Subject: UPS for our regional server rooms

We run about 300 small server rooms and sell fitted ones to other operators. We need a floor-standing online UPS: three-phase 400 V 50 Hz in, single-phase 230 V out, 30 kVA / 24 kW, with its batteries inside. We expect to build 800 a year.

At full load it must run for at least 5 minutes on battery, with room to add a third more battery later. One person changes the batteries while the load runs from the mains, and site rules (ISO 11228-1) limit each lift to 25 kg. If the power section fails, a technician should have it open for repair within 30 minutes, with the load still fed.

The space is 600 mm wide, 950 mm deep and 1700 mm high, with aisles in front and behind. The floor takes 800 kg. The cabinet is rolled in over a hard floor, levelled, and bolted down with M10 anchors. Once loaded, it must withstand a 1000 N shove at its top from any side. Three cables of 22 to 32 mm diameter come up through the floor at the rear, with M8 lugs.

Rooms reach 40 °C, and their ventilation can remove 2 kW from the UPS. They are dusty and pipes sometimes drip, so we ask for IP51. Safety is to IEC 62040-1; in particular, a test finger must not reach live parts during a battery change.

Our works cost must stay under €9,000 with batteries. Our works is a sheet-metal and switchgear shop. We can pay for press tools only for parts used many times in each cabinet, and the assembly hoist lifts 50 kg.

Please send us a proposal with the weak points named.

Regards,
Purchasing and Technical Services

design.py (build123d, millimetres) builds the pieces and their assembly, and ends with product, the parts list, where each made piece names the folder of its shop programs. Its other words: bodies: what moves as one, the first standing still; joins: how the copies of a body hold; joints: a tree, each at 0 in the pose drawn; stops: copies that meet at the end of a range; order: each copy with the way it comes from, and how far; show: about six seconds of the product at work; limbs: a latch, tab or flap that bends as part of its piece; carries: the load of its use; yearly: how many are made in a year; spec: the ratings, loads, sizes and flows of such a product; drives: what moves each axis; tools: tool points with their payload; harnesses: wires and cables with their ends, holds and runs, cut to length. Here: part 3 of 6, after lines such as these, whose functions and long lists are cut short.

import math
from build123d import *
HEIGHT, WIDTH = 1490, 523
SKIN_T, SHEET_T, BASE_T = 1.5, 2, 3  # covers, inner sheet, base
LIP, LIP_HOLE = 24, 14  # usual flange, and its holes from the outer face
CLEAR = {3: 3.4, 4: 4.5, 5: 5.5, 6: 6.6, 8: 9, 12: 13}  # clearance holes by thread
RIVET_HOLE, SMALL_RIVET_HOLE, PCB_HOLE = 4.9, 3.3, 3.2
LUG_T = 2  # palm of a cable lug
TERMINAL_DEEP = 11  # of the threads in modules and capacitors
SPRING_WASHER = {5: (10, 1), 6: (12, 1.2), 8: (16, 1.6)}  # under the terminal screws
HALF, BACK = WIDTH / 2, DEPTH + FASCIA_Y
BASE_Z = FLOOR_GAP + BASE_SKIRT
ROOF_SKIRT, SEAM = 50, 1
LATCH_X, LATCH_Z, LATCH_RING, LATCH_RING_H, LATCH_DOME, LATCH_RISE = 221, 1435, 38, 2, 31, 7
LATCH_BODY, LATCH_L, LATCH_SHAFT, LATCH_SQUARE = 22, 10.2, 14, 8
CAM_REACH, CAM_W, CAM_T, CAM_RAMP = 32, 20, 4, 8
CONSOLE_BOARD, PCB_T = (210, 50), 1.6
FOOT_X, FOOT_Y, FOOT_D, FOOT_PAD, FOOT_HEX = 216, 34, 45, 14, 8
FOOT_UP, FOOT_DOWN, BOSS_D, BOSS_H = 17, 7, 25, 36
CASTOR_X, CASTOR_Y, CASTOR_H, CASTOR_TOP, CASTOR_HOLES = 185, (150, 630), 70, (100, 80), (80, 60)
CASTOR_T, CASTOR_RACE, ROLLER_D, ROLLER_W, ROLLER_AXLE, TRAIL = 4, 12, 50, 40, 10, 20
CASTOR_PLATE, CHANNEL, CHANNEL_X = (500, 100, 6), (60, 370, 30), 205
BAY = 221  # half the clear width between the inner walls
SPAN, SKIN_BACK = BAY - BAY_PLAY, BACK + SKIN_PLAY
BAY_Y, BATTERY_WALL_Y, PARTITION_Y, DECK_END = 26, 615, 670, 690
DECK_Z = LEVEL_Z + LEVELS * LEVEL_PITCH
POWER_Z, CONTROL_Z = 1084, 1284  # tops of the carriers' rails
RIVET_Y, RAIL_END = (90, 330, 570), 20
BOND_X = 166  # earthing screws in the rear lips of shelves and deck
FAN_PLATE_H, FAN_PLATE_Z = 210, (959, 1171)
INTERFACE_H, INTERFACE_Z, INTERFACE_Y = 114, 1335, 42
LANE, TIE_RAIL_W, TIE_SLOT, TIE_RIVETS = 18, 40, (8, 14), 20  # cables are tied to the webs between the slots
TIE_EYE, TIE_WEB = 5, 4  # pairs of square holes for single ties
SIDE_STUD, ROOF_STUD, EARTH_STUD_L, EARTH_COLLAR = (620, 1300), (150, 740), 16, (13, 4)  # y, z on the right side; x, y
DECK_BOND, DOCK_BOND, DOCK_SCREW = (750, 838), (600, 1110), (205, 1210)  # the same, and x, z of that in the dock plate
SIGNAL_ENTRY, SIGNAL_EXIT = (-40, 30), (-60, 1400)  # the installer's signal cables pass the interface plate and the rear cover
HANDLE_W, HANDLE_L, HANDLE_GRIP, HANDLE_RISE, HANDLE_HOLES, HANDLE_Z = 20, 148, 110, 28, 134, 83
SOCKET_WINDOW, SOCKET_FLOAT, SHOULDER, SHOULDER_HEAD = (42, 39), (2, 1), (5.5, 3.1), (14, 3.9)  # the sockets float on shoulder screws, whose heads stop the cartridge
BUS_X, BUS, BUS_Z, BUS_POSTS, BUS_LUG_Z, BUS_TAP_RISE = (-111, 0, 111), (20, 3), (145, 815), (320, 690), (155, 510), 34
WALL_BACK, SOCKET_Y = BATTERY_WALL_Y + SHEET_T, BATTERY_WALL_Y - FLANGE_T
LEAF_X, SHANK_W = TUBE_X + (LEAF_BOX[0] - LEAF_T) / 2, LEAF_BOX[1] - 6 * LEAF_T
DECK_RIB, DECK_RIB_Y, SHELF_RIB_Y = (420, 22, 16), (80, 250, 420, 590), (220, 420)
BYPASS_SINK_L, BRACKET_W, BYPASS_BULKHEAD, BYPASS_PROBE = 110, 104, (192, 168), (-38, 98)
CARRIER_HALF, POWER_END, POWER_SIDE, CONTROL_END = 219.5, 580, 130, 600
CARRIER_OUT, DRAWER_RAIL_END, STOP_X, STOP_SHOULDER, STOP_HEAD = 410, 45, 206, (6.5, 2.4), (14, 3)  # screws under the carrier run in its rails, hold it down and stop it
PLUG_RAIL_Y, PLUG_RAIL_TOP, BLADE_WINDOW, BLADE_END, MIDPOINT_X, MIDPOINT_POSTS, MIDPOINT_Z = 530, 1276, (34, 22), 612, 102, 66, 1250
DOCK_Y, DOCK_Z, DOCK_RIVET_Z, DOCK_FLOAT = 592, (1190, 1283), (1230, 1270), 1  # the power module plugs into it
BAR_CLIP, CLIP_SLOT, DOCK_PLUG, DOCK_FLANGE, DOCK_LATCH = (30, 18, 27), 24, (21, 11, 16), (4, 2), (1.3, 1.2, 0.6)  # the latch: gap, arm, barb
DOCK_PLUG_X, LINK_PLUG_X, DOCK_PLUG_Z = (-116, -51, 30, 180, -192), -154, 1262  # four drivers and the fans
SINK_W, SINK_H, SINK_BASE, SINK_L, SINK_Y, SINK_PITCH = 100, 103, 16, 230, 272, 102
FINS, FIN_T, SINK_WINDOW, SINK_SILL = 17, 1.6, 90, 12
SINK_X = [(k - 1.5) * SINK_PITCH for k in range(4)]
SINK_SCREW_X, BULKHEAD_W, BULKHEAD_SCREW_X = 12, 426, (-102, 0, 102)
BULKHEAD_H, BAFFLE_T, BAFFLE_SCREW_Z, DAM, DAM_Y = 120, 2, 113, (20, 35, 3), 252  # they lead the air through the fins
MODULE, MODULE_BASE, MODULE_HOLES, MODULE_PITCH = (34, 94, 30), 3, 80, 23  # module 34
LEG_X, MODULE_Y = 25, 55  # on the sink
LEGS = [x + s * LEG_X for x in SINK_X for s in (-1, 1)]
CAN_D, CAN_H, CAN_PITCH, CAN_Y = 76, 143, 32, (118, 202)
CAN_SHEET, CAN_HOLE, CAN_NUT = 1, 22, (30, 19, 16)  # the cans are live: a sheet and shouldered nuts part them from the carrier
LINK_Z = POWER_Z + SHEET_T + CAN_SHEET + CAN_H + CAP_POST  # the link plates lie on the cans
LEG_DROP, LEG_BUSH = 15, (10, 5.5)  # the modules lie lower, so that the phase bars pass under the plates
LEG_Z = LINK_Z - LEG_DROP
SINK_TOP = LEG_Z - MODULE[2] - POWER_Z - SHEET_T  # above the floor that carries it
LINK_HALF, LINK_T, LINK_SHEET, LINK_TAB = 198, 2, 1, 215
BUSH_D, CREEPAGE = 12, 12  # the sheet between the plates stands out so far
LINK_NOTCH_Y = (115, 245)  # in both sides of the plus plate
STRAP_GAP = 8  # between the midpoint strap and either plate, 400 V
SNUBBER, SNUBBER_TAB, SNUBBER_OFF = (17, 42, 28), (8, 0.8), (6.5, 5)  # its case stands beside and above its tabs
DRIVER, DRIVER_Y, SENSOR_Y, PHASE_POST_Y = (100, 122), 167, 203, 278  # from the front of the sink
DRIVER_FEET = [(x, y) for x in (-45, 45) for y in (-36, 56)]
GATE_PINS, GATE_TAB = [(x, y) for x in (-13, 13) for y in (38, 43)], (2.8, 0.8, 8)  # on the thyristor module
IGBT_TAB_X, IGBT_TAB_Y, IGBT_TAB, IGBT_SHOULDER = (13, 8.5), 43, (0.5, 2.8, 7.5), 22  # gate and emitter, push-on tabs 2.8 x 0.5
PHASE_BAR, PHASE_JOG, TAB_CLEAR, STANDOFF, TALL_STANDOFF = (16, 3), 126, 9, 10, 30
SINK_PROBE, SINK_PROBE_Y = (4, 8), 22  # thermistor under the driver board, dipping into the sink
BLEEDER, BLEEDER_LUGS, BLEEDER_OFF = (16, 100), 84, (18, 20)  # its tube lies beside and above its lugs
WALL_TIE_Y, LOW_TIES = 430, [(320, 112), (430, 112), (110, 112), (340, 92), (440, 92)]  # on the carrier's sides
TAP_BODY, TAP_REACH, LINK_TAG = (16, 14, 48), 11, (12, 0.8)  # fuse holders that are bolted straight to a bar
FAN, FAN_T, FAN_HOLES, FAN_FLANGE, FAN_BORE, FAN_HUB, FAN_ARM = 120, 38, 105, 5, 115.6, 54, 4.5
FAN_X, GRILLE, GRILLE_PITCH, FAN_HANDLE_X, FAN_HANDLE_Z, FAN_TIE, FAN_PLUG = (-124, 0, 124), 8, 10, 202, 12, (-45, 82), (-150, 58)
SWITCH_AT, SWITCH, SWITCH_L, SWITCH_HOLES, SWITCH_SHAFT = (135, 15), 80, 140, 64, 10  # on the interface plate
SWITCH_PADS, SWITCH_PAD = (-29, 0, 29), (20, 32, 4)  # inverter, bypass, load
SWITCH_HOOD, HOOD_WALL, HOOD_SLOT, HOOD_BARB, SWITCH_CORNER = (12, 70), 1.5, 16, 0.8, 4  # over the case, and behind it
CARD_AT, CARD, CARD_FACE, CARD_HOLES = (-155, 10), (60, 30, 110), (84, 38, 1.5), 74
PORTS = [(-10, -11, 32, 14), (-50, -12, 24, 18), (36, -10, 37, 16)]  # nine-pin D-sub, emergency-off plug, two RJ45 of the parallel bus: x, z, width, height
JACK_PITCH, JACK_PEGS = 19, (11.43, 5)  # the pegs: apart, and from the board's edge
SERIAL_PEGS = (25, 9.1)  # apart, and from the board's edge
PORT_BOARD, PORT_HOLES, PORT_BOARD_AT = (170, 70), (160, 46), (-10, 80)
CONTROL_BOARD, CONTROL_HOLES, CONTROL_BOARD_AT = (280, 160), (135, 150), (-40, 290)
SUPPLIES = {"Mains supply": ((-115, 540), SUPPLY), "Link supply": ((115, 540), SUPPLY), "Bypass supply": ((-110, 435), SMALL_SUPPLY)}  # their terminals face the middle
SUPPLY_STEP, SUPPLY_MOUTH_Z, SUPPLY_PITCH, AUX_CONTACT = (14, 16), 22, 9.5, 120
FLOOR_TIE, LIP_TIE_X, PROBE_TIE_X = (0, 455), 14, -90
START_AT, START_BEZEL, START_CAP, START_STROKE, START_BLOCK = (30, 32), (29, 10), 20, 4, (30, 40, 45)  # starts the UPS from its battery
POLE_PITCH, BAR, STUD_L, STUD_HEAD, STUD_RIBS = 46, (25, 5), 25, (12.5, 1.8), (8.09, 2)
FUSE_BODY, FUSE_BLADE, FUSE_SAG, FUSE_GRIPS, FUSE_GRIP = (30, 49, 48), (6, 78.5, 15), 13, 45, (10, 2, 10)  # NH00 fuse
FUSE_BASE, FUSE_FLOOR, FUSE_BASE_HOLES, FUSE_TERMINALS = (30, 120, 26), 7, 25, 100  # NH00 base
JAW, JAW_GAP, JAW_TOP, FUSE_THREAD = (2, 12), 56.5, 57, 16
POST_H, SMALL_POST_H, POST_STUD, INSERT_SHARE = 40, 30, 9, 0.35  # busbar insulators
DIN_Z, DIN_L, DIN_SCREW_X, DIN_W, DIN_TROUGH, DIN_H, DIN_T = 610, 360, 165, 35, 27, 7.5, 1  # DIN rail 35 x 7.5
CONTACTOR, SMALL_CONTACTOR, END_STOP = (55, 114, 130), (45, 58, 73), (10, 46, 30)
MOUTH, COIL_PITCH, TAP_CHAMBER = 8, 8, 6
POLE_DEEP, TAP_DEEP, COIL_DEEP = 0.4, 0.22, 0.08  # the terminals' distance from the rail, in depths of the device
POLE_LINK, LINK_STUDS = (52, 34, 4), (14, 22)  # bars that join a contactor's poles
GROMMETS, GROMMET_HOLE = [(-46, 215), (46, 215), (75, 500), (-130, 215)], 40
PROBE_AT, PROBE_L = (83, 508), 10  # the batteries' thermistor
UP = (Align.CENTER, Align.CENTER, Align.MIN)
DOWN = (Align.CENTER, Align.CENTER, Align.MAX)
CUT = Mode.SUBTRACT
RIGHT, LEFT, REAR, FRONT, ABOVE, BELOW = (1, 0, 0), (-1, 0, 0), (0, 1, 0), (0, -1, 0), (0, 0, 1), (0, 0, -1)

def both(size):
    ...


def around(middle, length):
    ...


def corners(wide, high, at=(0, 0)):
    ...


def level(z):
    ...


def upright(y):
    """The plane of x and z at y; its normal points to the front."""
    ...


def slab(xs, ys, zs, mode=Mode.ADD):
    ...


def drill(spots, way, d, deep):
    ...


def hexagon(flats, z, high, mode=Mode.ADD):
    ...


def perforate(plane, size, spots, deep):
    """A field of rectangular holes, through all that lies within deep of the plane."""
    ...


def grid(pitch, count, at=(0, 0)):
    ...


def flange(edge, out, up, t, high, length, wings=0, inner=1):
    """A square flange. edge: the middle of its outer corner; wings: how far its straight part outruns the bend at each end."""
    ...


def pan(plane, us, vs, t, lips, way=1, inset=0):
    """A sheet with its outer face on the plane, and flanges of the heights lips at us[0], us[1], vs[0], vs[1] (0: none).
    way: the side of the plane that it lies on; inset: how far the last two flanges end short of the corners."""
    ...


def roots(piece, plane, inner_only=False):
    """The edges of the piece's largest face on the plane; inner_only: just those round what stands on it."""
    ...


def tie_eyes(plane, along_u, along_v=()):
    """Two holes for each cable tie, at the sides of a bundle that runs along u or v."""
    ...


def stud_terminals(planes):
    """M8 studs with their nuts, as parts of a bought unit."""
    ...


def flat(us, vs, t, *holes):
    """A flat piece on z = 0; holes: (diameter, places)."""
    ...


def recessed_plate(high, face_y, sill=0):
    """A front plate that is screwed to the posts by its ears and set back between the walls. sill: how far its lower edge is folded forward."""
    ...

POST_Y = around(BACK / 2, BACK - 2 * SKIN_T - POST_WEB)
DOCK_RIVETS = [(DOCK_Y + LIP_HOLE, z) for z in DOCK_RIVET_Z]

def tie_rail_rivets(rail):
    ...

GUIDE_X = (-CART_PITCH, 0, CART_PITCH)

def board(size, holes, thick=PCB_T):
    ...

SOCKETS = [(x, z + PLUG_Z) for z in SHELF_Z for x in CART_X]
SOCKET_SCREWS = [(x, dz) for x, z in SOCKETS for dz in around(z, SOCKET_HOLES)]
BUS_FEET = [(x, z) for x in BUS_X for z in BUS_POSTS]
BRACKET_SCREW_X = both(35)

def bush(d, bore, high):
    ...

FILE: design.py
def sink_wall(wide, high, sinks, screws):
    """Carries sinks by their ends, and lets air pass only between their fins. Origin: its lower edge, on the side of the sinks."""
    with BuildPart() as wall:
        pan(Plane.XZ, around(0, wide), (0, high), SHEET_T, (0, 0, LIP, 0))
        for x in sinks:
            slab(around(x, SINK_WINDOW), (-SHEET_T, 0), (SINK_SILL, SINK_TOP - SINK_BASE), CUT)
        drill([(x + dx, 0, SINK_TOP - SINK_BASE / 2) for x in sinks for dx in both(SINK_SCREW_X)], FRONT, CLEAR[5], SHEET_T)
        drill([(x, -LIP_HOLE, 0) for x in screws], ABOVE, CLEAR[5], SHEET_T)
    return wall.part


def make_sink_bulkhead():
    with BuildPart() as bulkhead:
        add(sink_wall(BULKHEAD_W, BULKHEAD_H, SINK_X, BULKHEAD_SCREW_X))
        drill([(x, 0, BAFFLE_SCREW_Z) for x in both(SINK_PITCH)], FRONT, 4, SHEET_T)  # tapped M4
    return bulkhead.part


def make_air_baffle():
    """Shuts the way between the sinks and the link plates."""
    return flat(both(LINK_HALF), (SINK_TOP, LINK_Z - POWER_Z - SHEET_T - SEAM), BAFFLE_T, (CLEAR[4], [(x, BAFFLE_SCREW_Z) for x in both(SINK_PITCH)]))


def make_air_dam():
    """An insulating angle on the plus plate; it shuts the way above, but for the air that cools the bleeders."""
    foot, high, t = DAM
    with BuildPart() as dam:
        slab(both(LINK_HALF), (0, foot), (0, t))
        slab(both(LINK_HALF), (0, t), (0, high))
        drill(DAM_VENTS, REAR, BLEEDER[0], t)
    return dam.part


def make_bypass_bulkhead():
    """Fills the lane between the rear chokes."""
    return sink_wall(*BYPASS_BULKHEAD, [0], BRACKET_SCREW_X)


def make_sink_bracket():
    return sink_wall(BRACKET_W, SINK_TOP, [0], BRACKET_SCREW_X)


def power_module(thread, shoulder, tab, tabs):
    """Module 34: a base plate with two holes, three terminals along y, and two shoulders with the tabs of the gate leads."""
    wide, long, high = MODULE
    with BuildPart() as module:
        Box(wide, long, MODULE_BASE, align=UP)
        with GridLocations(0, MODULE_HOLES, 1, 2):
            Hole(3.2)
        Box(wide - 1, 66, high - 1, align=UP)
        with Locations((0, 0, high)), GridLocations(0, MODULE_PITCH, 1, 3):
            Box(17, 12.6, 1, align=DOWN)
            Cylinder(thread / 2, TERMINAL_DEEP, align=DOWN, mode=CUT)
        for side in (-1, 1):
            slab((side * 7, side * (wide - 1) / 2), (0, long / 2), (MODULE_BASE, shoulder))
        with Locations(*[(x, y, shoulder) for x, y in tabs]):
            Box(*tab, align=UP)
    return module.part


def make_thyristor_module():
    return power_module(6, STANDOFF, GATE_TAB, GATE_PINS)


def make_igbt_module():
    """Terminals toward the gate end: 1 phase, 2 minus, 3 plus. The upper switch has the left pair of tabs."""
    return power_module(5, IGBT_SHOULDER, IGBT_TAB, [(side * x, IGBT_TAB_Y) for side in (-1, 1) for x in IGBT_TAB_X])


CANS = [(x, y) for y in CAN_Y for x in SINK_X]
PLUS_POSTS = [(x, CAN_Y[0] - CAN_PITCH / 2) for x in SINK_X]
MIDDLE_POSTS = [(x, y) for y in (CAN_Y[0] + CAN_PITCH / 2, CAN_Y[1] - CAN_PITCH / 2) for x in SINK_X]
MINUS_POSTS = [(x, CAN_Y[1] + CAN_PITCH / 2) for x in SINK_X]
PHASE_LEGS, MINUS_LEGS, PLUS_LEGS = ([(x, SINK_Y + MODULE_Y + k * MODULE_PITCH) for x in LEGS] for k in (-1, 0, 1))
LINK_EDGE, LEG_EDGE, MIDDLE_Y = 9, 6, sum(CAN_Y) / 2
BULKHEAD_SCREWS = [(x, y) for x in BULKHEAD_SCREW_X for y in (SINK_Y - LIP_HOLE, SINK_Y + SINK_L + LIP_HOLE)]
STRAP_POSTS, STRAP_LEGS = MIDDLE_POSTS[5:7], [MINUS_LEGS[3], PLUS_LEGS[4]]  # each battery leg switches only its own half of the link
ON_MINUS, ON_PLUS = ([spot for spot in legs if spot not in STRAP_LEGS] for legs in (MINUS_LEGS, PLUS_LEGS))
BLEEDERS = [(STRAP_POSTS[1], -1), (MINUS_POSTS[3], 1)]  # the rear post, and the side of the tube
DAM_VENTS = [(x + side * BLEEDER_OFF[0], 0, BLEEDER_OFF[1]) for (x, _), side in BLEEDERS]
STOP_SCREWS = [(x, RIVET_Y[1] + (CARRIER_OUT - SEAM) / 2) for x in both(STOP_X)]
MIDPOINT_LUG = (LINK_TAB - 10, MIDDLE_Y)
CARRIER_SCREW_X = (-185, 62, 185)


def make_can_insulation():
    rim = CAN_D / 2 + 4
    return flat(both(SINK_X[-1] + rim), (CAN_Y[0] - rim, CAN_Y[1] + rim), CAN_SHEET, (12.2, CANS))


def make_can_nut():
    """A closed nut whose shoulder fills the carrier's hole."""
    collar, flats, high = CAN_NUT
    with BuildPart() as cap:
        Cylinder(collar / 2, 3, align=UP)
        hexagon(flats, 0, high)
        Cylinder(CAN_HOLE / 2 - 0.1, SHEET_T - 0.2, align=DOWN)
        drill([(0, 0, -SHEET_T)], ABOVE, 12, high)
    return cap.part


def make_midpoint_plate():
    """Joins the two banks; the neutral lead is bolted to its end."""
    ys = (MIDDLE_POSTS[0][1] - LINK_EDGE, MIDDLE_POSTS[-1][1] + LINK_EDGE)
    return flat((-LINK_HALF, LINK_TAB), ys, LINK_T, (CLEAR[6], MIDDLE_POSTS), (8, [MIDPOINT_LUG]))


def make_minus_plate():
    (x, y), reach = STRAP_LEGS[0], LEG_BUSH[0] / 2 + STRAP_GAP
    with BuildPart() as plate:
        add(flat(both(LINK_HALF), (MINUS_POSTS[0][1] - LINK_EDGE, y + LEG_EDGE), LINK_T, (CLEAR[6], MINUS_POSTS), (CLEAR[5], ON_MINUS)))
        slab(around(x, 2 * reach), around(y, 2 * reach), (0, LINK_T), CUT)
    return plate.part


def strap_outline(grown=0):
    (_, front), (x, y), (u, v) = STRAP_POSTS[0], *STRAP_LEGS
    patches = ((both(STRAP_POSTS[1][0] + LINK_EDGE), around(front, 2 * LINK_EDGE)), (both(u + LEG_EDGE), (front, y + LEG_EDGE)), ((x + LINK_EDGE + STRAP_GAP, u + LEG_EDGE), (y, v + LINK_EDGE)))
    with BuildSketch() as outline:
        for xs, ys in patches:
            with Locations((xs[0] - grown, ys[0] - grown)):
                Rectangle(xs[1] - xs[0] + 2 * grown, ys[1] - ys[0] + 2 * grown, align=Align.MIN)
    return outline.sketch


def make_midpoint_strap():
    """Lies in the plus plate's layer, and takes the midpoint to the two battery legs."""
    with BuildPart() as strap:
        extrude(strap_outline(), LINK_T)
        for d, spots in ((CLEAR[6], STRAP_POSTS), (CLEAR[5], STRAP_LEGS), (LEG_ROOM, [MINUS_LEGS[4]])):
            drill([(x, y, 0) for x, y in spots], ABOVE, d, LINK_T)
    return strap.part


def make_strap_washer():
    return bush(BUSH_D, CLEAR[6], LINK_SHEET)


SHEET_HOLE, LEG_HOLE = BUSH_D + 1, LEG_BUSH[0] + 1
LINK_SLOT, LEG_ROOM = SHEET_HOLE + 2 * CREEPAGE, LEG_HOLE + 2 * (CREEPAGE - LINK_SHEET)


def upper_layer(margin, t, *holes):
    """margin: how far it stands out in the notches, which leave room for the neutral's lug and the taps; half as far elsewhere."""
    with BuildPart() as layer:
        add(flat(both(LINK_HALF + margin / 2), (PLUS_POSTS[0][1] - LINK_EDGE - margin / 2, PLUS_LEGS[0][1] + LINK_EDGE + margin / 2), t, *holes))
        for side in (-1, 1):
            slab((side * (SINK_X[-1] - LINK_SLOT / 2 - SEAM + margin), side * LINK_TAB), (LINK_NOTCH_Y[0] + margin, LINK_NOTCH_Y[1] - margin), (0, t), CUT)
    return layer.part


def make_link_insulation():
    return upper_layer(CREEPAGE, LINK_SHEET, (SHEET_HOLE, PLUS_POSTS + MIDDLE_POSTS + MINUS_POSTS), (LEG_HOLE, MINUS_LEGS + PLUS_LEGS))


def make_plus_plate():
    first, final = MIDDLE_POSTS[0][1], MINUS_POSTS[0][1]
    with BuildPart() as plate:
        add(upper_layer(0, LINK_T, (CLEAR[6], PLUS_POSTS), (CLEAR[5], ON_PLUS), (LEG_ROOM, ON_MINUS)))
        extrude(strap_outline(STRAP_GAP), LINK_T, mode=CUT)
        with BuildSketch():
            with Locations(*[(x, (first + final) / 2) for x in SINK_X[1:-1]]):
                SlotCenterToCenter(final - first, LINK_SLOT, rotation=90)
        extrude(amount=LINK_T, mode=CUT)
    return plate.part


def make_link_bush():
    return bush(BUSH_D, CLEAR[6], LINK_T + LINK_SHEET)


def make_snubber_bush():
    return bush(*LEG_BUSH, LINK_T + LINK_SHEET)


def make_minus_pillar():
    return bush(*LEG_BUSH, LEG_DROP)


def make_plus_pillar():
    return bush(*LEG_BUSH, LEG_DROP + LINK_T + LINK_SHEET)


def make_snubber():
    """Its tabs lie under the screws of a module's plus and minus."""
    (wide, long, high), (tab, t), (aside, above) = SNUBBER, SNUBBER_TAB, SNUBBER_OFF
    with BuildPart() as snubber:
        slab((aside, aside + wide), around(0, long), (above, above + high))
        chamfer(snubber.edges().filter_by(Axis.X), 1)
        for y in around(0, MODULE_PITCH):
            slab((aside - t, aside), around(y, tab), (0, above + high / 2))
            slab((0, aside), around(y, tab), (0, t))
        with GridLocations(0, MODULE_PITCH, 1, 2):
            Cylinder(aside - 1, t, align=UP)
            Hole(CLEAR[5] / 2)
    return snubber.part


def make_phase_bar():
    """It goes round the module's link terminals and back through the current sensor; behind its post it ends as a blade."""
    post, tip, half = PHASE_POST_Y - MODULE_Y + MODULE_PITCH, BLADE_END - PHASE_LEGS[0][1], PHASE_BAR[0] / 2
    near_side, far_side, mitre = -LEG_X + half, -LEG_X - half, PHASE_BAR[0] * math.tan(math.radians(22.5))
    with BuildPart() as bar:
        with BuildSketch() as outline:
            Polygon((half, -half), (half, half), (near_side, half), (near_side, PHASE_JOG), (half, PHASE_JOG + LEG_X), (half, tip), (-half, tip),
                    (-half, PHASE_JOG + LEG_X + mitre), (far_side, PHASE_JOG + mitre), (far_side, -half), align=None)
            with Locations((IGBT_TAB_X[0] - 2 * LEG_X, MODULE_PITCH + IGBT_TAB_Y)):  # keeps off the next module's gate
                Circle(TAB_CLEAR, mode=CUT)
            fillet(outline.vertices(), 3)
        extrude(amount=PHASE_BAR[1])
        drill([(0, 0, 0)], ABOVE, CLEAR[5], PHASE_BAR[1])
        drill([(0, post, 0)], ABOVE, CLEAR[6], PHASE_BAR[1])
    return bar.part


def make_bleed_resistor():
    """Its lugs lie under the screws of two capacitor posts, with no fuse or wire between."""
    (d, long), (aside, above), (tag, t) = BLEEDER, BLEEDER_OFF, LINK_TAG
    with BuildPart() as resistor:
        with Locations((aside, 0, above)):
            Cylinder(d / 2, long, rotation=(90, 0, 0))
        for y in around(0, BLEEDER_LUGS):
            slab((aside - t, aside), around(y, tag), (0, above))
            slab((0, aside), around(y, tag), (0, t))
        with GridLocations(0, BLEEDER_LUGS, 1, 2):
            Cylinder(tag / 2, t, align=UP)
            Hole(CLEAR[6] / 2)
        drill([(aside, -long / 2, above)], REAR, d / 2, long)
    return resistor.part


PLUG_RAIL_Z, BLADE_Z = LEG_Z - SMALL_POST_H - BASE_T, LEG_Z + PHASE_BAR[1] / 2
PHASE_POSTS = [(x, SINK_Y + PHASE_POST_Y) for x in LEGS]
MIDPOINT_FEET, MIDPOINT_Y = [(x, MIDPOINT_Z) for x in around(MIDPOINT_X, MIDPOINT_POSTS)], POWER_END - BASE_T - SMALL_POST_H - BUS[1]
MIDPOINT_RISE = BUS[0] / 2 + 2 * BUS[1]
BLADES = [*((x, BLADE_Z) for x in LEGS), (MIDPOINT_X, MIDPOINT_Z + MIDPOINT_RISE - BUS[1] / 2)]
DOCK_PLUGS, LINK_PLUGS = ([(x, DOCK_PLUG_Z) for x in xs] for xs in (DOCK_PLUG_X, [LINK_PLUG_X]))
LATCH_REACH = DOCK_LATCH[0] + DOCK_LATCH[1]


def dock_windows(y, size, spots, play):
    perforate(upright(y), (size[0] + 2 * LATCH_REACH + 0.1, size[1] + 2 * play), spots, 2 * BASE_T)


def make_plug_rail():
    """Spot-welded between the carrier's sides; it holds the module's nine blades and six plugs."""
    with BuildPart() as rail:
        pan(level(PLUG_RAIL_Z), both(CARRIER_HALF - SHEET_T), (PLUG_RAIL_Y, POWER_END), BASE_T, (LIP, LIP, 0, PLUG_RAIL_TOP - PLUG_RAIL_Z))
        drill([(x, y, PLUG_RAIL_Z) for x, y in PHASE_POSTS], ABOVE, 6, BASE_T)  # tapped M6
        drill([(x, POWER_END, z) for x, z in MIDPOINT_FEET], FRONT, 6, BASE_T)
        perforate(upright(POWER_END), BLADE_WINDOW, BLADES[:-1], 2 * BASE_T)
        slab(around(MIDPOINT_X, 2 * BUS[0]), (POWER_END - BASE_T, POWER_END), (BLADES[-1][1] - BLADE_WINDOW[1] / 2, PLUG_RAIL_TOP), CUT)
        dock_windows(POWER_END, DOCK_PLUG, DOCK_PLUGS + LINK_PLUGS, 0.05)
    return rail.part


def make_midpoint_blade():
    """Origin: on its front face, between its two insulators."""
    wide, t = BUS
    with BuildPart() as blade:
        slab(around(0, MIDPOINT_POSTS + wide), (0, t), around(0, wide))
        flange((0, 0, MIDPOINT_RISE), ABOVE, REAR, t, BLADE_END - MIDPOINT_Y, wide)
        drill([(x, 0, 0) for x in around(0, MIDPOINT_POSTS)], REAR, CLEAR[6], t)
    return blade.part


def make_dock_plate():
    """Carries the clips and sockets of the power module, so that no wire leads from the frame onto it."""
    with BuildPart() as plate:
        pan(upright(DOCK_Y), both(SPAN), DOCK_Z, SHEET_T, (LIP, LIP, 0, 0), way=-1)
        drill([(-BAY, *spot) for spot in DOCK_RIVETS], RIGHT, RIVET_HOLE, 2 * BAY)
        drill([(DOCK_SCREW[0], DOCK_Y, DOCK_SCREW[1])], REAR, 5, SHEET_T)  # tapped M5
        for size, spots in ((BAR_CLIP, BLADES), (DOCK_PLUG, DOCK_PLUGS + LINK_PLUGS)):
            dock_windows(DOCK_Y, size, spots, DOCK_FLOAT)
    return plate.part


def snap_in_housing(size, panel):
    """Its flange lies on the panel at z = 0, and a latch at each end catches behind it."""
    (wide, high, long), (rim, thick), (gap, arm, barb) = size, DOCK_FLANGE, DOCK_LATCH
    x = wide / 2 + gap
    Box(wide, high, long, align=DOWN)
    Box(wide + 2 * (LATCH_REACH + rim), high + 2 * rim, thick, align=UP)
    with BuildSketch(Plane.XZ) as latches:
        Polygon((wide / 2, -long), (x + arm, -long), (x + arm, -panel - 3), (x + arm + barb, -panel), (x + arm, -panel), (x + arm, -0.5), (x, -0.5), (x, 2 - long), (wide / 2, 2 - long), align=None)
        mirror(about=Plane.YZ)
    extrude(latches.sketch, high / 4, both=True)


def make_bar_clip():
    """Sprung fingers in an insulating case grip a blade 3 thick; the lead goes on a stud behind."""
    face = DOCK_FLANGE[1]
    with BuildPart() as clip:
        snap_in_housing(BAR_CLIP, SHEET_T)
        slab(around(0, CLIP_SLOT), around(0, PHASE_BAR[1]), (DOCK_Y - BLADE_END - 3, face), CUT)
        chamfer(roots(clip, level(face), inner_only=True), face)
        stud_terminals([Plane((0, 0, -BAR_CLIP[2]), z_dir=BELOW)])
    return clip.part


DOCK_NOSE = (DOCK_PLUG[0] - 2, DOCK_PLUG[1] - 2, DOCK_Y - POWER_END)


def make_dock_plug():
    with BuildPart() as housing:
        snap_in_housing(DOCK_PLUG, BASE_T)
        Box(*DOCK_NOSE, align=UP)
        chamfer(housing.edges().group_by(Axis.Z)[-1], 1)
    return housing.part


def make_dock_socket():
    wide, high, long = DOCK_NOSE
    mouth_z = long - 2 * DOCK_FLANGE[1]
    with BuildPart() as housing:
        snap_in_housing(DOCK_PLUG, SHEET_T)
        Box(wide + 5, high + 5, mouth_z, align=UP)
        slab(around(0, wide + 0.06), around(0, high + 0.06), (-SHEET_T, mouth_z), CUT)
        chamfer(roots(housing, level(mouth_z), inner_only=True), 1.5)
    return housing.part


def make_driver_board():
    return board(DRIVER, DRIVER_FEET)


def make_sink_probe():
    with BuildPart() as probe:
        Cylinder(SINK_PROBE[0] / 2, STANDOFF + SINK_PROBE[1], align=DOWN)
        fillet(probe.edges().sort_by(Axis.Z)[0], 1)
    return probe.part


def make_current_sensor():
    middle = MODULE[2] + PHASE_BAR[1] / 2 - STANDOFF - PCB_T
    with BuildPart() as sensor:
        Box(34, 14, middle + 12, align=UP)
        slab(around(0, PHASE_BAR[0] + 2), both(7), around(middle, 8), CUT)
    return sensor.part


def carrier_sheet(face_y, end, side):
    front = face_y + SHEET_T
    pan(Plane.XY, both(CARRIER_HALF), (front, end), SHEET_T, (side, side, LIP, LIP))
    drill([(x, front, LIP_HOLE) for x in CARRIER_SCREW_X], REAR, 5, SHEET_T)  # tapped M5


def make_power_carrier():
    with BuildPart() as carrier:
        carrier_sheet(BAY_Y, POWER_END, POWER_SIDE)
        for d, spots in ((CAN_HOLE, CANS), (5, BULKHEAD_SCREWS + STOP_SCREWS)):  # tapped M5 for the screws
            drill([(x, y, 0) for x, y in spots], ABOVE, d, SHEET_T)
        perforate(Plane.YZ.offset(CARRIER_HALF), (TIE_EYE, TIE_EYE), [(WALL_TIE_Y, POWER_SIDE - TIE_WEB - TIE_EYE / 2)], 2 * SHEET_T)
        tie_eyes(Plane.YZ.offset(-CARRIER_HALF), LOW_TIES)
    return carrier.part


FAN_TIES = [(x + FAN_TIE[0], FAN_TIE[1]) for x in FAN_X]
FAN_SCREWS = [spot for x in FAN_X for spot in corners(FAN_HOLES, FAN_HOLES, (x, 0))]
GRILLE_STEPS = [(k + 0.5) * GRILLE_PITCH for k in range(-6, 6)]
GRILLE_HOLES = [(x + u, v) for x in FAN_X for u in GRILLE_STEPS for v in GRILLE_STEPS if FAN_HUB / 2 - GRILLE < math.hypot(u, v) < FAN_BORE / 2 - 2]


def make_fan_plate():
    with BuildPart() as plate:
        recessed_plate(FAN_PLATE_H, BAY_Y)
        carrier = [(x, POWER_Z + LIP_HOLE - FAN_PLATE_Z[1]) for x in CARRIER_SCREW_X]
        for d, spots in ((CLEAR[5], FAN_SCREWS + carrier), (RIVET_HOLE, corners(2 * FAN_HANDLE_X, HANDLE_HOLES, (0, FAN_HANDLE_Z)))):
            drill([(x, BAY_Y, z) for x, z in spots], REAR, d, SHEET_T)
        perforate(upright(BAY_Y), (GRILLE, GRILLE), GRILLE_HOLES, 2 * SHEET_T)
        tie_eyes(upright(BAY_Y), FAN_TIES)
    return plate.part


def make_fan_frame():
    """The outlet lies on z = 0; air flows toward -z."""
    with BuildPart() as frame:
        with BuildSketch(Plane.XY, level(FAN_T - FAN_FLANGE)):
            RectangleRounded(FAN, FAN, 6)
        extrude(amount=FAN_FLANGE)
        Cylinder(FAN / 2 - 0.2, FAN_T, align=UP)
        Hole(FAN_BORE / 2)
        Cylinder(FAN_HUB / 2, FAN_ARM, align=UP)
        for turn in (0, 90):
            Box(FAN_BORE + 1, FAN_ARM, FAN_ARM, rotation=(0, 0, turn), align=UP)
        Cylinder(5, FAN_T - 12, align=UP)  # bearing tube
        with GridLocations(FAN_HOLES, FAN_HOLES, 2, 2):
            Hole(4.3 / 2)
    return frame.part


def make_fan_rotor():
    low, high, tip = FAN_ARM + 0.4, FAN_T - 1.5, FAN_BORE / 2 - 1.5
    with BuildPart() as blade:
        for r, lean in ((FAN_HUB / 2 - 5, 48), (tip + 2, 28)):
            c, s = math.cos(math.radians(lean)), math.sin(math.radians(lean))
            half = 0.45 * (high - low) / s
            with BuildSketch(Plane((r, 0, (low + high) / 2), (0, c, s), (1, 0, 0))):
                with BuildLine():
                    ThreePointArc((-half, 0), (0, half * 0.14 + 1.3), (half, 0))
                    ThreePointArc((half, 0), (0, half * 0.14), (-half, 0))
                make_face()
        loft()
        with Locations((0, 0, low)):
            Cylinder(tip, high - low, align=UP, mode=Mode.INTERSECT)
    with BuildPart() as rotor:
        with Locations((0, 0, low)):
            Cylinder(FAN_HUB / 2, high - low, align=UP)
        Cylinder(5.05, FAN_T - 11.95, align=UP, mode=CUT)
        with PolarLocations(0, 5):
            add(blade.part)
    return rotor.part

# ======== Controls

CONTROL_FEET, CONTROL_POSTS = grid(CONTROL_HOLES, (3, 2)), grid(CONTROL_HOLES, (3, 2), CONTROL_BOARD_AT)
PORT_POSTS = corners(*PORT_HOLES, PORT_BOARD_AT)
SERIAL_X, LOOP_X, PARALLEL_X = (x - PORT_BOARD_AT[0] for x, *_ in PORTS)
JACK_X = around(PARALLEL_X, JACK_PITCH)
SUPPLY_SCREWS = [(u, y) for (x, y), (_, holes, _) in SUPPLIES.values() for u in around(x, holes)]
SWITCH_SCREWS = corners(SWITCH_HOLES, SWITCH_HOLES, SWITCH_AT)
CARD_SCREWS = [(x, CARD_AT[1]) for x in around(CARD_AT[0], CARD_HOLES)]


def make_control_carrier():
    with BuildPart() as carrier:
        carrier_sheet(INTERFACE_Y, CONTROL_END, LIP)
        for d, spots in ((3, CONTROL_POSTS + PORT_POSTS), (CLEAR[3], SUPPLY_SCREWS)):  # tapped M3 for the standoffs
            drill([(x, y, 0) for x, y in spots], ABOVE, d, SHEET_T)
        tie_eyes(Plane.XY, [], [FLOOR_TIE])
        tie_eyes(upright(CONTROL_END), [], [(x, LIP_HOLE) for x in (*both(LIP_TIE_X), PROBE_TIE_X)])
    return carrier.part


def make_interface_plate():
    with BuildPart() as plate:
        recessed_plate(INTERFACE_H, INTERFACE_Y, sill=INTERFACE_Y - BAY_Y)  # the sill keeps fingers from the link plates
        carrier = [(x, CONTROL_Z + LIP_HOLE - INTERFACE_Z) for x in CARRIER_SCREW_X]
        for d, spots in ((CLEAR[5], SWITCH_SCREWS + carrier), (SWITCH_SHAFT + 4, [SWITCH_AT]), (GROMMET_HOLE, [SIGNAL_ENTRY]),
                         (LATCH_BODY + 0.4, [START_AT]), (3, CARD_SCREWS)):  # 22 mm hole; tapped M3 for the card
            drill([(x, INTERFACE_Y, z) for x, z in spots], REAR, d, SHEET_T)
        for x, z, wide, high in (*PORTS, (*CARD_AT, CARD[0] + 1, CARD[1] + 1)):
            slab(around(x, wide), (INTERFACE_Y, INTERFACE_Y + SHEET_T), around(z, high), CUT)
    return plate.part


def make_control_board():
    return board(CONTROL_BOARD, CONTROL_FEET)


def make_interface_board():
    sockets = [(SERIAL_X, *SERIAL_PEGS), *((x, *JACK_PEGS) for x in JACK_X)]
    pegs = [(u, back - PORT_BOARD[1] / 2) for x, apart, back in sockets for u in around(x, apart)]
    return board(PORT_BOARD, corners(*PORT_HOLES) + pegs)


def power_supply(size, holes, count):
    """Its terminals stand on a step at +x."""
    face = size[0] / 2 - SUPPLY_STEP[0]
    with BuildPart() as supply:
        Box(*size, align=UP)
        slab((face, size[0] / 2), around(0, size[1] - 20), (SUPPLY_STEP[1], size[2]), CUT)
        drill([(face, y, SUPPLY_MOUTH_Z) for y, _ in grid((SUPPLY_PITCH, 0), (count, 1))], LEFT, 5, MOUTH)
        drill([(x, 0, 0) for x in around(0, holes)], ABOVE, 3, 5)
    return supply.part


def make_start_bezel():
    """22 mm device. Origin: on the plate's face."""
    d, high = START_BEZEL
    with BuildPart() as bezel:
        Cylinder(d / 2, high, align=UP)
        chamfer(bezel.edges().sort_by(Axis.Z)[-1], 1.5)
        Cylinder(LATCH_BODY / 2, LATCH_L, align=DOWN)
        drill([(0, 0, high)], BELOW, START_CAP + 0.1, high)
        drill([(0, 0, 0)], ABOVE, START_CAP + 1, START_STROKE + 2)
    return bezel.part


def make_start_button():
    with BuildPart() as button:
        with Locations((0, 0, START_STROKE)):
            Cylinder(START_CAP / 2, START_BEZEL[1] - START_STROKE, align=UP)
            Cylinder(START_CAP / 2 + 0.45, 2, align=UP)
    return button.part


def make_start_contacts():
    with BuildPart() as block:
        Box(*START_BLOCK, align=DOWN)
        drill([(0, 0, 0)], BELOW, LATCH_BODY, LATCH_L)
        drill([(0, y, -START_BLOCK[2]) for y, _ in grid((SUPPLY_PITCH, 0), (4, 1))], ABOVE, 5, MOUTH)
    return block.part


def make_network_card():
    with BuildPart() as card:
        Box(*CARD_FACE, align=UP)
        with GridLocations(CARD_HOLES, 0, 2, 1):
            Hole(CLEAR[3] / 2)
        Box(*CARD, align=DOWN)
        slab(both(3.6), both(3.6), (-CARD[2], 6 - CARD[2]), CUT)  # Micro-Fit 2 x 2
        with Locations((0, 0, CARD_FACE[2])), GridLocations(26, 0, 2, 1):  # RJ45 for the network and the room sensor
            Box(11.9, 8.4, 15, align=DOWN, mode=CUT)
    return card.part


def make_bypass_switch():
    """Origin: the middle of its mounting face; the decks lie toward -z."""
    with BuildPart() as switch:
        Box(SWITCH, SWITCH, SWITCH_L, align=DOWN)
        chamfer(switch.edges().filter_by(Axis.Z), SWITCH_CORNER)
        wide, long, thick = SWITCH_PAD
        for x in SWITCH_PADS:
            slab(around(x, wide), (-thick, 0), (-SWITCH_L - long, -SWITCH_L))
        stud_terminals([Plane((x, 0, wide / 2 - SWITCH_L - long), z_dir=REAR) for x in SWITCH_PADS])
        drill([(x, y, 0) for x, y in corners(SWITCH_HOLES, SWITCH_HOLES)], BELOW, 5, 10)
        drill([(0, 0, 0)], BELOW, SWITCH_SHAFT + 0.1, 20)
        drill([(-SWITCH / 2, y, -AUX_CONTACT) for y in around(0, COIL_PITCH)], RIGHT, 4, MOUTH)  # auxiliary contact
    return switch.part


def make_switch_hood():
    """Clips over the switch's lower corners, and covers the studs that stay live in bypass."""
    lap, reach = SWITCH_HOOD
    with BuildPart() as hood:
        for wall, long, mode in ((HOOD_WALL, lap + reach + HOOD_WALL, Mode.ADD), (0, lap + reach, CUT)):
            with BuildSketch(level(lap - SWITCH_L)) as section:
                Rectangle(SWITCH + 2 * wall, SWITCH + 2 * wall)
                chamfer(section.vertices(), SWITCH_CORNER + wall / 2)
            extrude(amount=-long, mode=mode)
        slab(both(SWITCH), (-SWITCH, SWITCH_CORNER - SWITCH / 2 - HOOD_BARB), both(SWITCH_L + 2 * reach), CUT)
        for x in SWITCH_PADS:
            slab(around(x, HOOD_SLOT), (-SWITCH, HOOD_SLOT), (-SWITCH_L - 2 * reach, -SWITCH_L - reach), CUT)
    return hood.part


def make_bypass_handle():
    with BuildPart() as handle:
        with Locations((0, 0, -20)):
            Cylinder(SWITCH_SHAFT / 2, 23, align=UP)
        with Locations((0, 0, 3)):
            Cylinder(24, 8, align=UP)
        with BuildSketch(level(8)):
            SlotOverall(72, 16, rotation=90)
        extrude(amount=26, taper=3)
    return handle.part


# ======== Bought fittings


def make_foot():
    with BuildPart() as foot:
        Cylinder(FOOT_D / 2, FOOT_PAD, align=UP)
        rims = foot.edges().filter_by(GeomType.CIRCLE).sort_by(Axis.Z)
        fillet(rims[-1], 7)
        fillet(foot.edges().filter_by(GeomType.CIRCLE).sort_by(Axis.Z)[0], 3)
        drill([(0, 0, FOOT_PAD)], BELOW, 12, FOOT_PAD - 4)
    return foot.part


def make_foot_stud():
    with BuildPart() as stud:
        with Locations((0, 0, 4)):
            Cylinder(6, BASE_Z - BASE_T - FOOT_UP - 4, align=UP)
        hexagon(17, FOOT_PAD, FOOT_HEX)
    return stud.part


ROLLER_Z = ROLLER_D / 2 - CASTOR_H


def make_castor_top():
    pin = CASTOR_RACE + CASTOR_T + 0.1
    with BuildPart() as top:
        with BuildSketch():
            RectangleRounded(*CASTOR_TOP, 8)
            with GridLocations(*CASTOR_HOLES, 2, 2):
                Circle(CLEAR[8] / 2, mode=CUT)
        extrude(amount=-CASTOR_T)
        Cylinder(28, CASTOR_RACE, align=DOWN)  # ball race
        Cylinder(7, pin, align=DOWN)  # king pin, riveted under the fork
        with Locations((0, 0, -pin)):
            Cylinder(10, 2, align=DOWN)
    return top.part


def make_castor_fork():
    wide = ROLLER_W + 1
    with BuildPart() as fork:
        with BuildSketch(Plane.YZ):
            Polygon((-26, -CASTOR_RACE), (-26, -18), (TRAIL - 8, ROLLER_Z - 10), (TRAIL + 11, ROLLER_Z - 10), (TRAIL + 11, -CASTOR_RACE), align=None)
        extrude(amount=wide / 2 + CASTOR_T, both=True)
        slab(around(0, wide), both(CASTOR_TOP[1]), (-CASTOR_H, -CASTOR_RACE - CASTOR_T), CUT)
        drill([(0, 0, -CASTOR_RACE)], BELOW, 14.1, CASTOR_T)
        with Locations((0, TRAIL, ROLLER_Z)):
            Cylinder(ROLLER_AXLE / 2, wide + 12, rotation=(0, 90, 0))
    return fork.part


def make_castor_wheel():
    with BuildPart() as wheel:
        Cylinder(ROLLER_D / 2, ROLLER_W, rotation=(0, 90, 0))
        fillet(wheel.edges().filter_by(GeomType.CIRCLE), 3)
        Cylinder(ROLLER_AXLE / 2 + 0.05, ROLLER_W, rotation=(0, 90, 0), mode=CUT)
    return wheel.part


def make_latch_housing():
    """Origin: on the fascia's face."""
    with BuildPart() as housing:
        Cone(LATCH_RING / 2, LATCH_RING / 2 - LATCH_RING_H, LATCH_RING_H, align=UP)
        Cylinder(LATCH_BODY / 2, LATCH_L - 0.05, align=DOWN)
        Hole(LATCH_SHAFT / 2 + 0.03)
    return housing.part


def make_latch_knob():
    rim, top = LATCH_DOME / 2, LATCH_RING_H + LATCH_RISE
    with BuildPart() as knob:
        with BuildSketch(Plane.XZ):
            with BuildLine():
                Polyline((4, top), (0, top), (0, -LATCH_L), (LATCH_SHAFT / 2, -LATCH_L), (LATCH_SHAFT / 2, LATCH_RING_H), (rim, LATCH_RING_H))
                TangentArc((4, top), (rim, LATCH_RING_H), tangent=(1, 0))
            make_face()
        revolve()
        Box(LATCH_SQUARE, LATCH_SQUARE, LATCH_L + CAM_T - 0.2, align=DOWN)
        slab(both(rim), both(1), (top - 2, top), CUT)  # coin slot
        drill([(0, 0, -LATCH_L - CAM_T)], ABOVE, 4, 10)
    return knob.part


def make_latch_cam():
    with BuildPart() as cam:
        with BuildSketch():
            with Locations(((CAM_REACH - CAM_W / 2) / 2, 0)):
                SlotOverall(CAM_REACH + CAM_W / 2, CAM_W)
            Rectangle(LATCH_SQUARE + 0.05, LATCH_SQUARE + 0.05, mode=CUT)
        extrude(amount=-CAM_T)
        with BuildSketch(Plane.YZ.offset(LATCH_BODY / 2)):  # ramps that draw the panel onto its seals
            Polygon((CAM_W / 2 - CAM_RAMP, 0), (CAM_W / 2, 0.3 - CAM_T), (CAM_W / 2, 0), align=None)
            mirror(about=Plane.YZ)
        extrude(amount=CAM_REACH, dir=RIGHT, mode=CUT)
    return cam.part


# ======== Standard fasteners


def pan_screw(d, long, head, high):
    with BuildPart() as screw:
        Cylinder(head / 2, high, align=UP)
        chamfer(screw.edges().sort_by(Axis.Z)[-1], 0.4 * high)
        Cylinder(d / 2, long, align=DOWN)
        with Locations((0, 0, high)):
            for turn in (0, 90):
                Box(0.45 * head, 0.12 * head, 0.5 * high, rotation=(0, 0, turn), align=DOWN, mode=CUT)
    return screw.part


def cap_screw(d, long, head, key):
    with BuildPart() as screw:
        Cylinder(head / 2, d, align=UP)
        Cylinder(d / 2, long, align=DOWN)
        hexagon(key, d / 2, d / 2, CUT)
    return screw.part


def button_screw(d, long, head, high, key):
    with BuildPart() as screw:
        with BuildSketch(Plane.XZ):
            with BuildLine():
                flanks = Polyline((0.4 * d, high), (0, high), (0, -long), (d / 2, -long), (d / 2, 0), (head / 2, 0), (head / 2, 0.15 * high))
                RadiusArc(flanks @ 0, flanks @ 1, d)
            make_face()
        revolve()
        hexagon(key, high / 3, high, CUT)
    return screw.part


def hex_bolt(d, long, flats, high, collar=0):
    with BuildPart() as bolt:
        hexagon(flats, 0, high)
        Cylinder(d / 2, long, align=DOWN)
        if collar:
            Cylinder(collar / 2, 1.2, align=UP)
    return bolt.part


def shoulder_screw(d, shoulder, head):
    with BuildPart() as screw:
        Cylinder(head[0] / 2, head[1], align=UP)
        Cylinder(shoulder[0] / 2, shoulder[1], align=DOWN)
        Cylinder(d / 2, shoulder[1] + 6, align=DOWN)
        hexagon(d - 1, head[1] - 2.5, 2.5, CUT)
    return screw.part


def terminal_screw(d, long):
    """It comes with a conical spring washer, drawn pressed flat. Origin: under the washer."""
    wide, thick = SPRING_WASHER[d]
    bare = button_screw(5, long, 9.5, 2.75, 3) if d == 5 else cap_screw(d, long, *{6: (10, 5), 8: (13, 6)}[d])
    with BuildPart() as screw:
        Cylinder(wide / 2, thick, align=UP)
        add(Pos(Z=thick) * bare)
    return screw.part


def nut(d, flats, high, collar=0):
    with BuildPart() as body:
        hexagon(flats, 0, high)
        if collar:
            Cylinder(collar / 2, 1.2, align=UP)
        Hole(d / 2)
    return body.part


def make_terminal_stud():
    with BuildPart() as stud:
        Cylinder(4, STUD_L, align=UP)
        Cylinder(STUD_RIBS[0] / 2, STUD_RIBS[1], align=UP)
        Cylinder(STUD_HEAD[0] / 2, STUD_HEAD[1], align=DOWN)
    return stud.part


def make_earth_stud():
    with BuildPart() as stud:
        Cylinder(2.5, EARTH_STUD_L, align=UP)
        Cylinder(EARTH_COLLAR[0] / 2, EARTH_COLLAR[1], align=UP)
    return stud.part


def standoff(long, d=3, flats=5.5):
    with BuildPart() as post:
        hexagon(flats, 0, long)
        Cylinder(d / 2, 2 * d, align=DOWN)
        drill([(0, 0, long)], BELOW, d, 2 * d)
    return post.part


def blind_rivet(d, grip):
    """Drawn as set, with its mandrel."""
    with BuildPart() as rivet:
        with BuildSketch(Plane.XZ):
            Polygon((0, -grip - d), (0.54 * d, -grip - d), (0.73 * d, -grip), (d / 2, -grip), (d / 2, 0), (1.05 * d, 0), (0.6 * d, 0.35 * d), (0, 0.35 * d), align=None)
        revolve()
    return rivet.part


# ======== Places of the copies, in the order of assembly

PLACES, JOINS, BODIES = {}, [], {"frame": []}
HOME, QUARTER_TURN, HALF_TURN = Location(), Rotation(0, 0, 90), Rotation(0, 0, 180)


def to_front(x, y, z):
    return Location(Plane((x, y, z), x_dir=RIGHT, z_dir=FRONT))


def to_rear(x, y, z):
    return Location(Plane((x, y, z), x_dir=LEFT, z_dir=REAR))


def fit(piece, spots, way, travel=40, at=HOME, join=None):
    """Places copies of a piece, within a sub-assembly that stands at `at`, and gives the step that fits them."""
    names = []
    for spot in spots:
        PLACES.setdefault(piece, []).append(at * (spot if isinstance(spot, Location) else Location(spot)))
        names.append(last(piece))
    JOINS.extend([name, *join] for name in names if join)
    return {"put": names, "from": [round(v, 6) for v in (at * Location(way)).position - at.position], "travel": travel}


def fasten(piece, spots, way, travel=25, at=HOME, join=None):
    return fit(piece, [Location(Plane(spot, z_dir=way)) for spot in spots], way, travel, at, join)


def rivet(piece, spots, way, sheets, at=HOME):
    step = fasten(piece, spots, way, at=at)
    JOINS.extend([name, sheet, "stake"] for name in step["put"] for sheet in sheets)
    return step


def last(piece):
    return f"{piece}-{len(PLACES[piece])}"


def near(piece, spot):
    """The copy whose origin lies nearest."""
    places = PLACES[piece]
    return f"{piece}-{min(range(len(places)), key=lambda k: (places[k].position - spot).length) + 1}"


def together(*steps):
    return {**steps[0], "put": names_in(steps)}


def names_in(steps):
    return [name for step in steps for name in (names_in(step["steps"]) if "group" in step else step["put"]) if name[0] != "@"]


def moving(body, *steps):
    BODIES.setdefault(body, []).extend(names_in(steps))
    return steps


def unit(name, steps, way, travel):
    return [{"group": name, "steps": list(steps)}, {"put": ["@" + name], "from": way, "travel": travel}]


FEET = [(x, y) for y in (FOOT_Y, BACK - FOOT_Y) for x in both(FOOT_X)]
CASTORS = [(x, y, BASE_Z - BASE_T - CASTOR_PLATE[2]) for y in CASTOR_Y for x in both(CASTOR_X)]
SIDES = ((1, RIGHT, HOME), (-1, LEFT, HALF_TURN))


def frame_steps():
    under, welded = BASE_Z - BASE_T, ("Base pan-1", "weld")
    steps = [fit("Base pan", [(0, 0, BASE_Z)], ABOVE),
             fit("Castor plate", [(0, y, under - CASTOR_PLATE[2]) for y in CASTOR_Y], BELOW, join=welded),
             fit("Base channel", [(x, sum(CASTOR_Y) / 2, under) for x in both(CHANNEL_X)], BELOW, join=welded),
             fit("Foot boss", [(x, y, under) for x, y in FEET], BELOW, join=welded)]
    for side, _, turn in SIDES:  # the walls are spot-welded to the posts
        posts = fit("Post", [Pos(side * (BAY + SHEET_T), y, BASE_Z) * turn for y in POST_Y], ABOVE, join=welded)
        steps += [posts, fit("Inner wall", [(side * (BAY + SHEET_T / 2) - SHEET_T / 2, 0, BASE_Z)], ABOVE, HEIGHT, join=welded)]
        JOINS.extend([last("Inner wall"), post, "weld"] for post in posts["put"])
    for k, spot in enumerate(CASTORS, 1):
        steps += [together(fit("Castor top", [spot], BELOW), *moving(f"castor {k}", fit("Castor fork", [spot], BELOW)),
                           *moving(f"wheel {k}", fit("Castor wheel", [Pos(spot) * Pos(0, TRAIL, ROLLER_Z)], BELOW))),
                  fasten("Bolt M8x12", [(x, y, spot[2] - CASTOR_T) for x, y in corners(*CASTOR_HOLES, spot)], BELOW)]
    for k, (x, y) in enumerate(FEET, 1):
        steps.append(together(*moving(f"foot {k}", fit("Foot stud", [(x, y, 0)], BELOW), fit("Foot", [(x, y, 0)], BELOW))))
    return steps


def wall_rivets(spots, right, left=None):
    """Rivets through both inner walls, and aft through the posts as well, into a piece that spans the bay or into one on each side."""
    piece, layers = ("Rivet 4.8x12", 2) if spots[0][0] > POST_Y[1] else ("Rivet 4.8x8" if left else "Rivet 4.8x10", 1)
    return [rivet(piece, [(side * (BAY + layers * SHEET_T), y, z) for y, z in spots], way, (f"Inner wall-{k}", sheet))
            for k, ((side, way, _), sheet) in enumerate(zip(SIDES, (right, left or right)), 1)]


def shelf_rivets(top, *sheets):
    return wall_rivets([(y, top - LIP_HOLE) for y in RIVET_Y], *sheets)


def ribbed(piece, z, ys):
    return [fit(piece, [(0, 0, z)], ABOVE), fit("Deck rib", [(0, y, z - SHEET_T) for y in ys], BELOW, join=(last(piece), "weld"))]  # spot welds


def shelf_steps(k, z):
    shelf = [*ribbed("Shelf", z, SHELF_RIB_Y), fit("Cartridge guide", [Location(Plane((x, 0, z), REAR, RIGHT)) for x in GUIDE_X], ABOVE, join=(last("Shelf"), "weld"))]
    return [*unit(f"shelf {k}", shelf, FRONT, 640), *shelf_rivets(z, last("Shelf"))]


def rail_steps(piece, z):
    rails = fit(piece, [Pos(side * BAY, RIVET_Y[1], z) * turn for side, _, turn in SIDES], FRONT, 640)
    return [rails, *shelf_rivets(z, *rails["put"])]


def dock_steps():
    parts = [fit("Dock plate", [HOME], FRONT),
             *(fit(piece, [to_front(x, DOCK_Y, z) for x, z in spots], FRONT, 60, join=("Dock plate-1", "snap"))
               for piece, spots in (("Bar clip", BLADES), ("Dock socket", DOCK_PLUGS), ("Link socket", LINK_PLUGS)))]
    return [*unit("dock", parts, FRONT, 660),
            *wall_rivets(DOCK_RIVETS, "Dock plate-1"),
            fasten("Earthing screw", [(BOND_X, DECK_END, DECK_Z - LIP_HOLE), (DOCK_SCREW[0], DOCK_Y + SHEET_T, DOCK_SCREW[1])], REAR),
            fasten("Earthing screw", [(BAY, *spot) for spot in (DECK_BOND, DOCK_BOND)], LEFT)]


def tie_rail_steps(rails, way):
    return [step for rail in rails for step in (fit("Tie rail", [Location(rail)], way, BACK / 2 + TIE_RAIL_W), *wall_rivets(tie_rail_rivets(rail), last("Tie rail")))]


def battery_wall_steps():
    """The sockets go on from the front, and can be changed from there."""
    steps, bars = [fit("Battery wall", [(0, BATTERY_WALL_Y, BASE_Z)], REAR)], WALL_BACK + SMALL_POST_H
    for k, (x, z) in enumerate(SOCKETS, 1):
        at = to_front(x, SOCKET_Y, z)
        steps += unit(f"socket {k}", [fit("Socket housing", [HOME], ABOVE, at=at),
                                      fit("Socket leaf", [turn * Pos(LEAF_X) for turn in (HOME, HALF_TURN)], ABOVE, 75, at, (last("Socket housing"), "snap"))], FRONT, 40)
    return steps + [
        fasten("Shoulder screw", [(x, BATTERY_WALL_Y - SHOULDER[1], z) for x, z in SOCKET_SCREWS], FRONT),
        fasten("Thermistor", [(PROBE_AT[0], WALL_BACK, PROBE_AT[1])], REAR),
        fasten("Small insulator", [(x, WALL_BACK, z) for x, z in BUS_FEET], REAR),
        fasten("Button screw M6x10", [(x, BATTERY_WALL_Y, z) for x, z in BUS_FEET], FRONT),
        fit("Battery bar", [to_rear(x, bars, BUS_Z[0]) for x in BUS_X], REAR),
        fasten("Flange bolt M6x10", [(x, bars + BUS[1], z) for x, z in BUS_FEET], REAR)]


def board_steps(piece, at, holes, post="Standoff", high=STANDOFF, thick=PCB_T, screw="Screw M3x6"):
    return [fasten(post, [(x, y, 0) for x, y in holes], ABOVE, at=at),
            fit(piece, [(0, 0, high)], ABOVE, at=at),
            fasten(screw, [(x, y, high + thick) for x, y in holes], ABOVE, at=at)]


def studded(piece, at, studs, t=BAR[1], way=REAR, sensor=False):
    parts = [fit(piece, [HOME], ABOVE, at=at)]
    if sensor:
        parts.append(fit("Current transformer", [(0, 0, -POST_H)], REAR, 130, at))
    parts += [fit("Terminal stud", [(u, v, 0) for u, v in studs], BELOW, at=at, join=(last(piece), "press")),  # stud M8
              fasten("Flange nut M8", [(u, v, t) for u, v in studs], ABOVE, at=at)]
    return unit(last(piece).lower(), parts, way, 60)


def link_spot(x, side, way):
    return x + side * LINK_STUDS[0], PARTITION_Y + DIN_H + POLE_DEEP * CONTACTOR[2] + POLE_LINK[2] / 2, DIN_Z + way[2] * (CONTACTOR[1] / 2 + LINK_STUDS[1])


FUSE_BASES = []


def fuse_steps(piece, at, tapped=False):
    """The base stays screwed down and wired while its fuse is pulled from the jaws."""
    ends = [Vector(0, y, FUSE_BASE[2]) for y in around(0, FUSE_TERMINALS)]
    steps = [fit(f"{piece} base", [HOME], ABOVE, at=at),
             fasten("Terminal screw M5x12", [(0, y, FUSE_FLOOR) for y in around(0, FUSE_BASE_HOLES)], ABOVE, 70, at)]
    FUSE_BASES.append((last(f"{piece} base"), at))
    if tapped:
        steps.append(fit("Line tap", [Pos(ends[1]) * QUARTER_TURN], ABOVE, 60, at))
    return steps + [fasten("Terminal screw M8x16", [spot + (0, 0, LUG_T) for spot in ends], ABOVE, 70, at),
                    fit(piece, [(0, 0, JAW_TOP - FUSE_BLADE[2])], ABOVE, 50, at)]
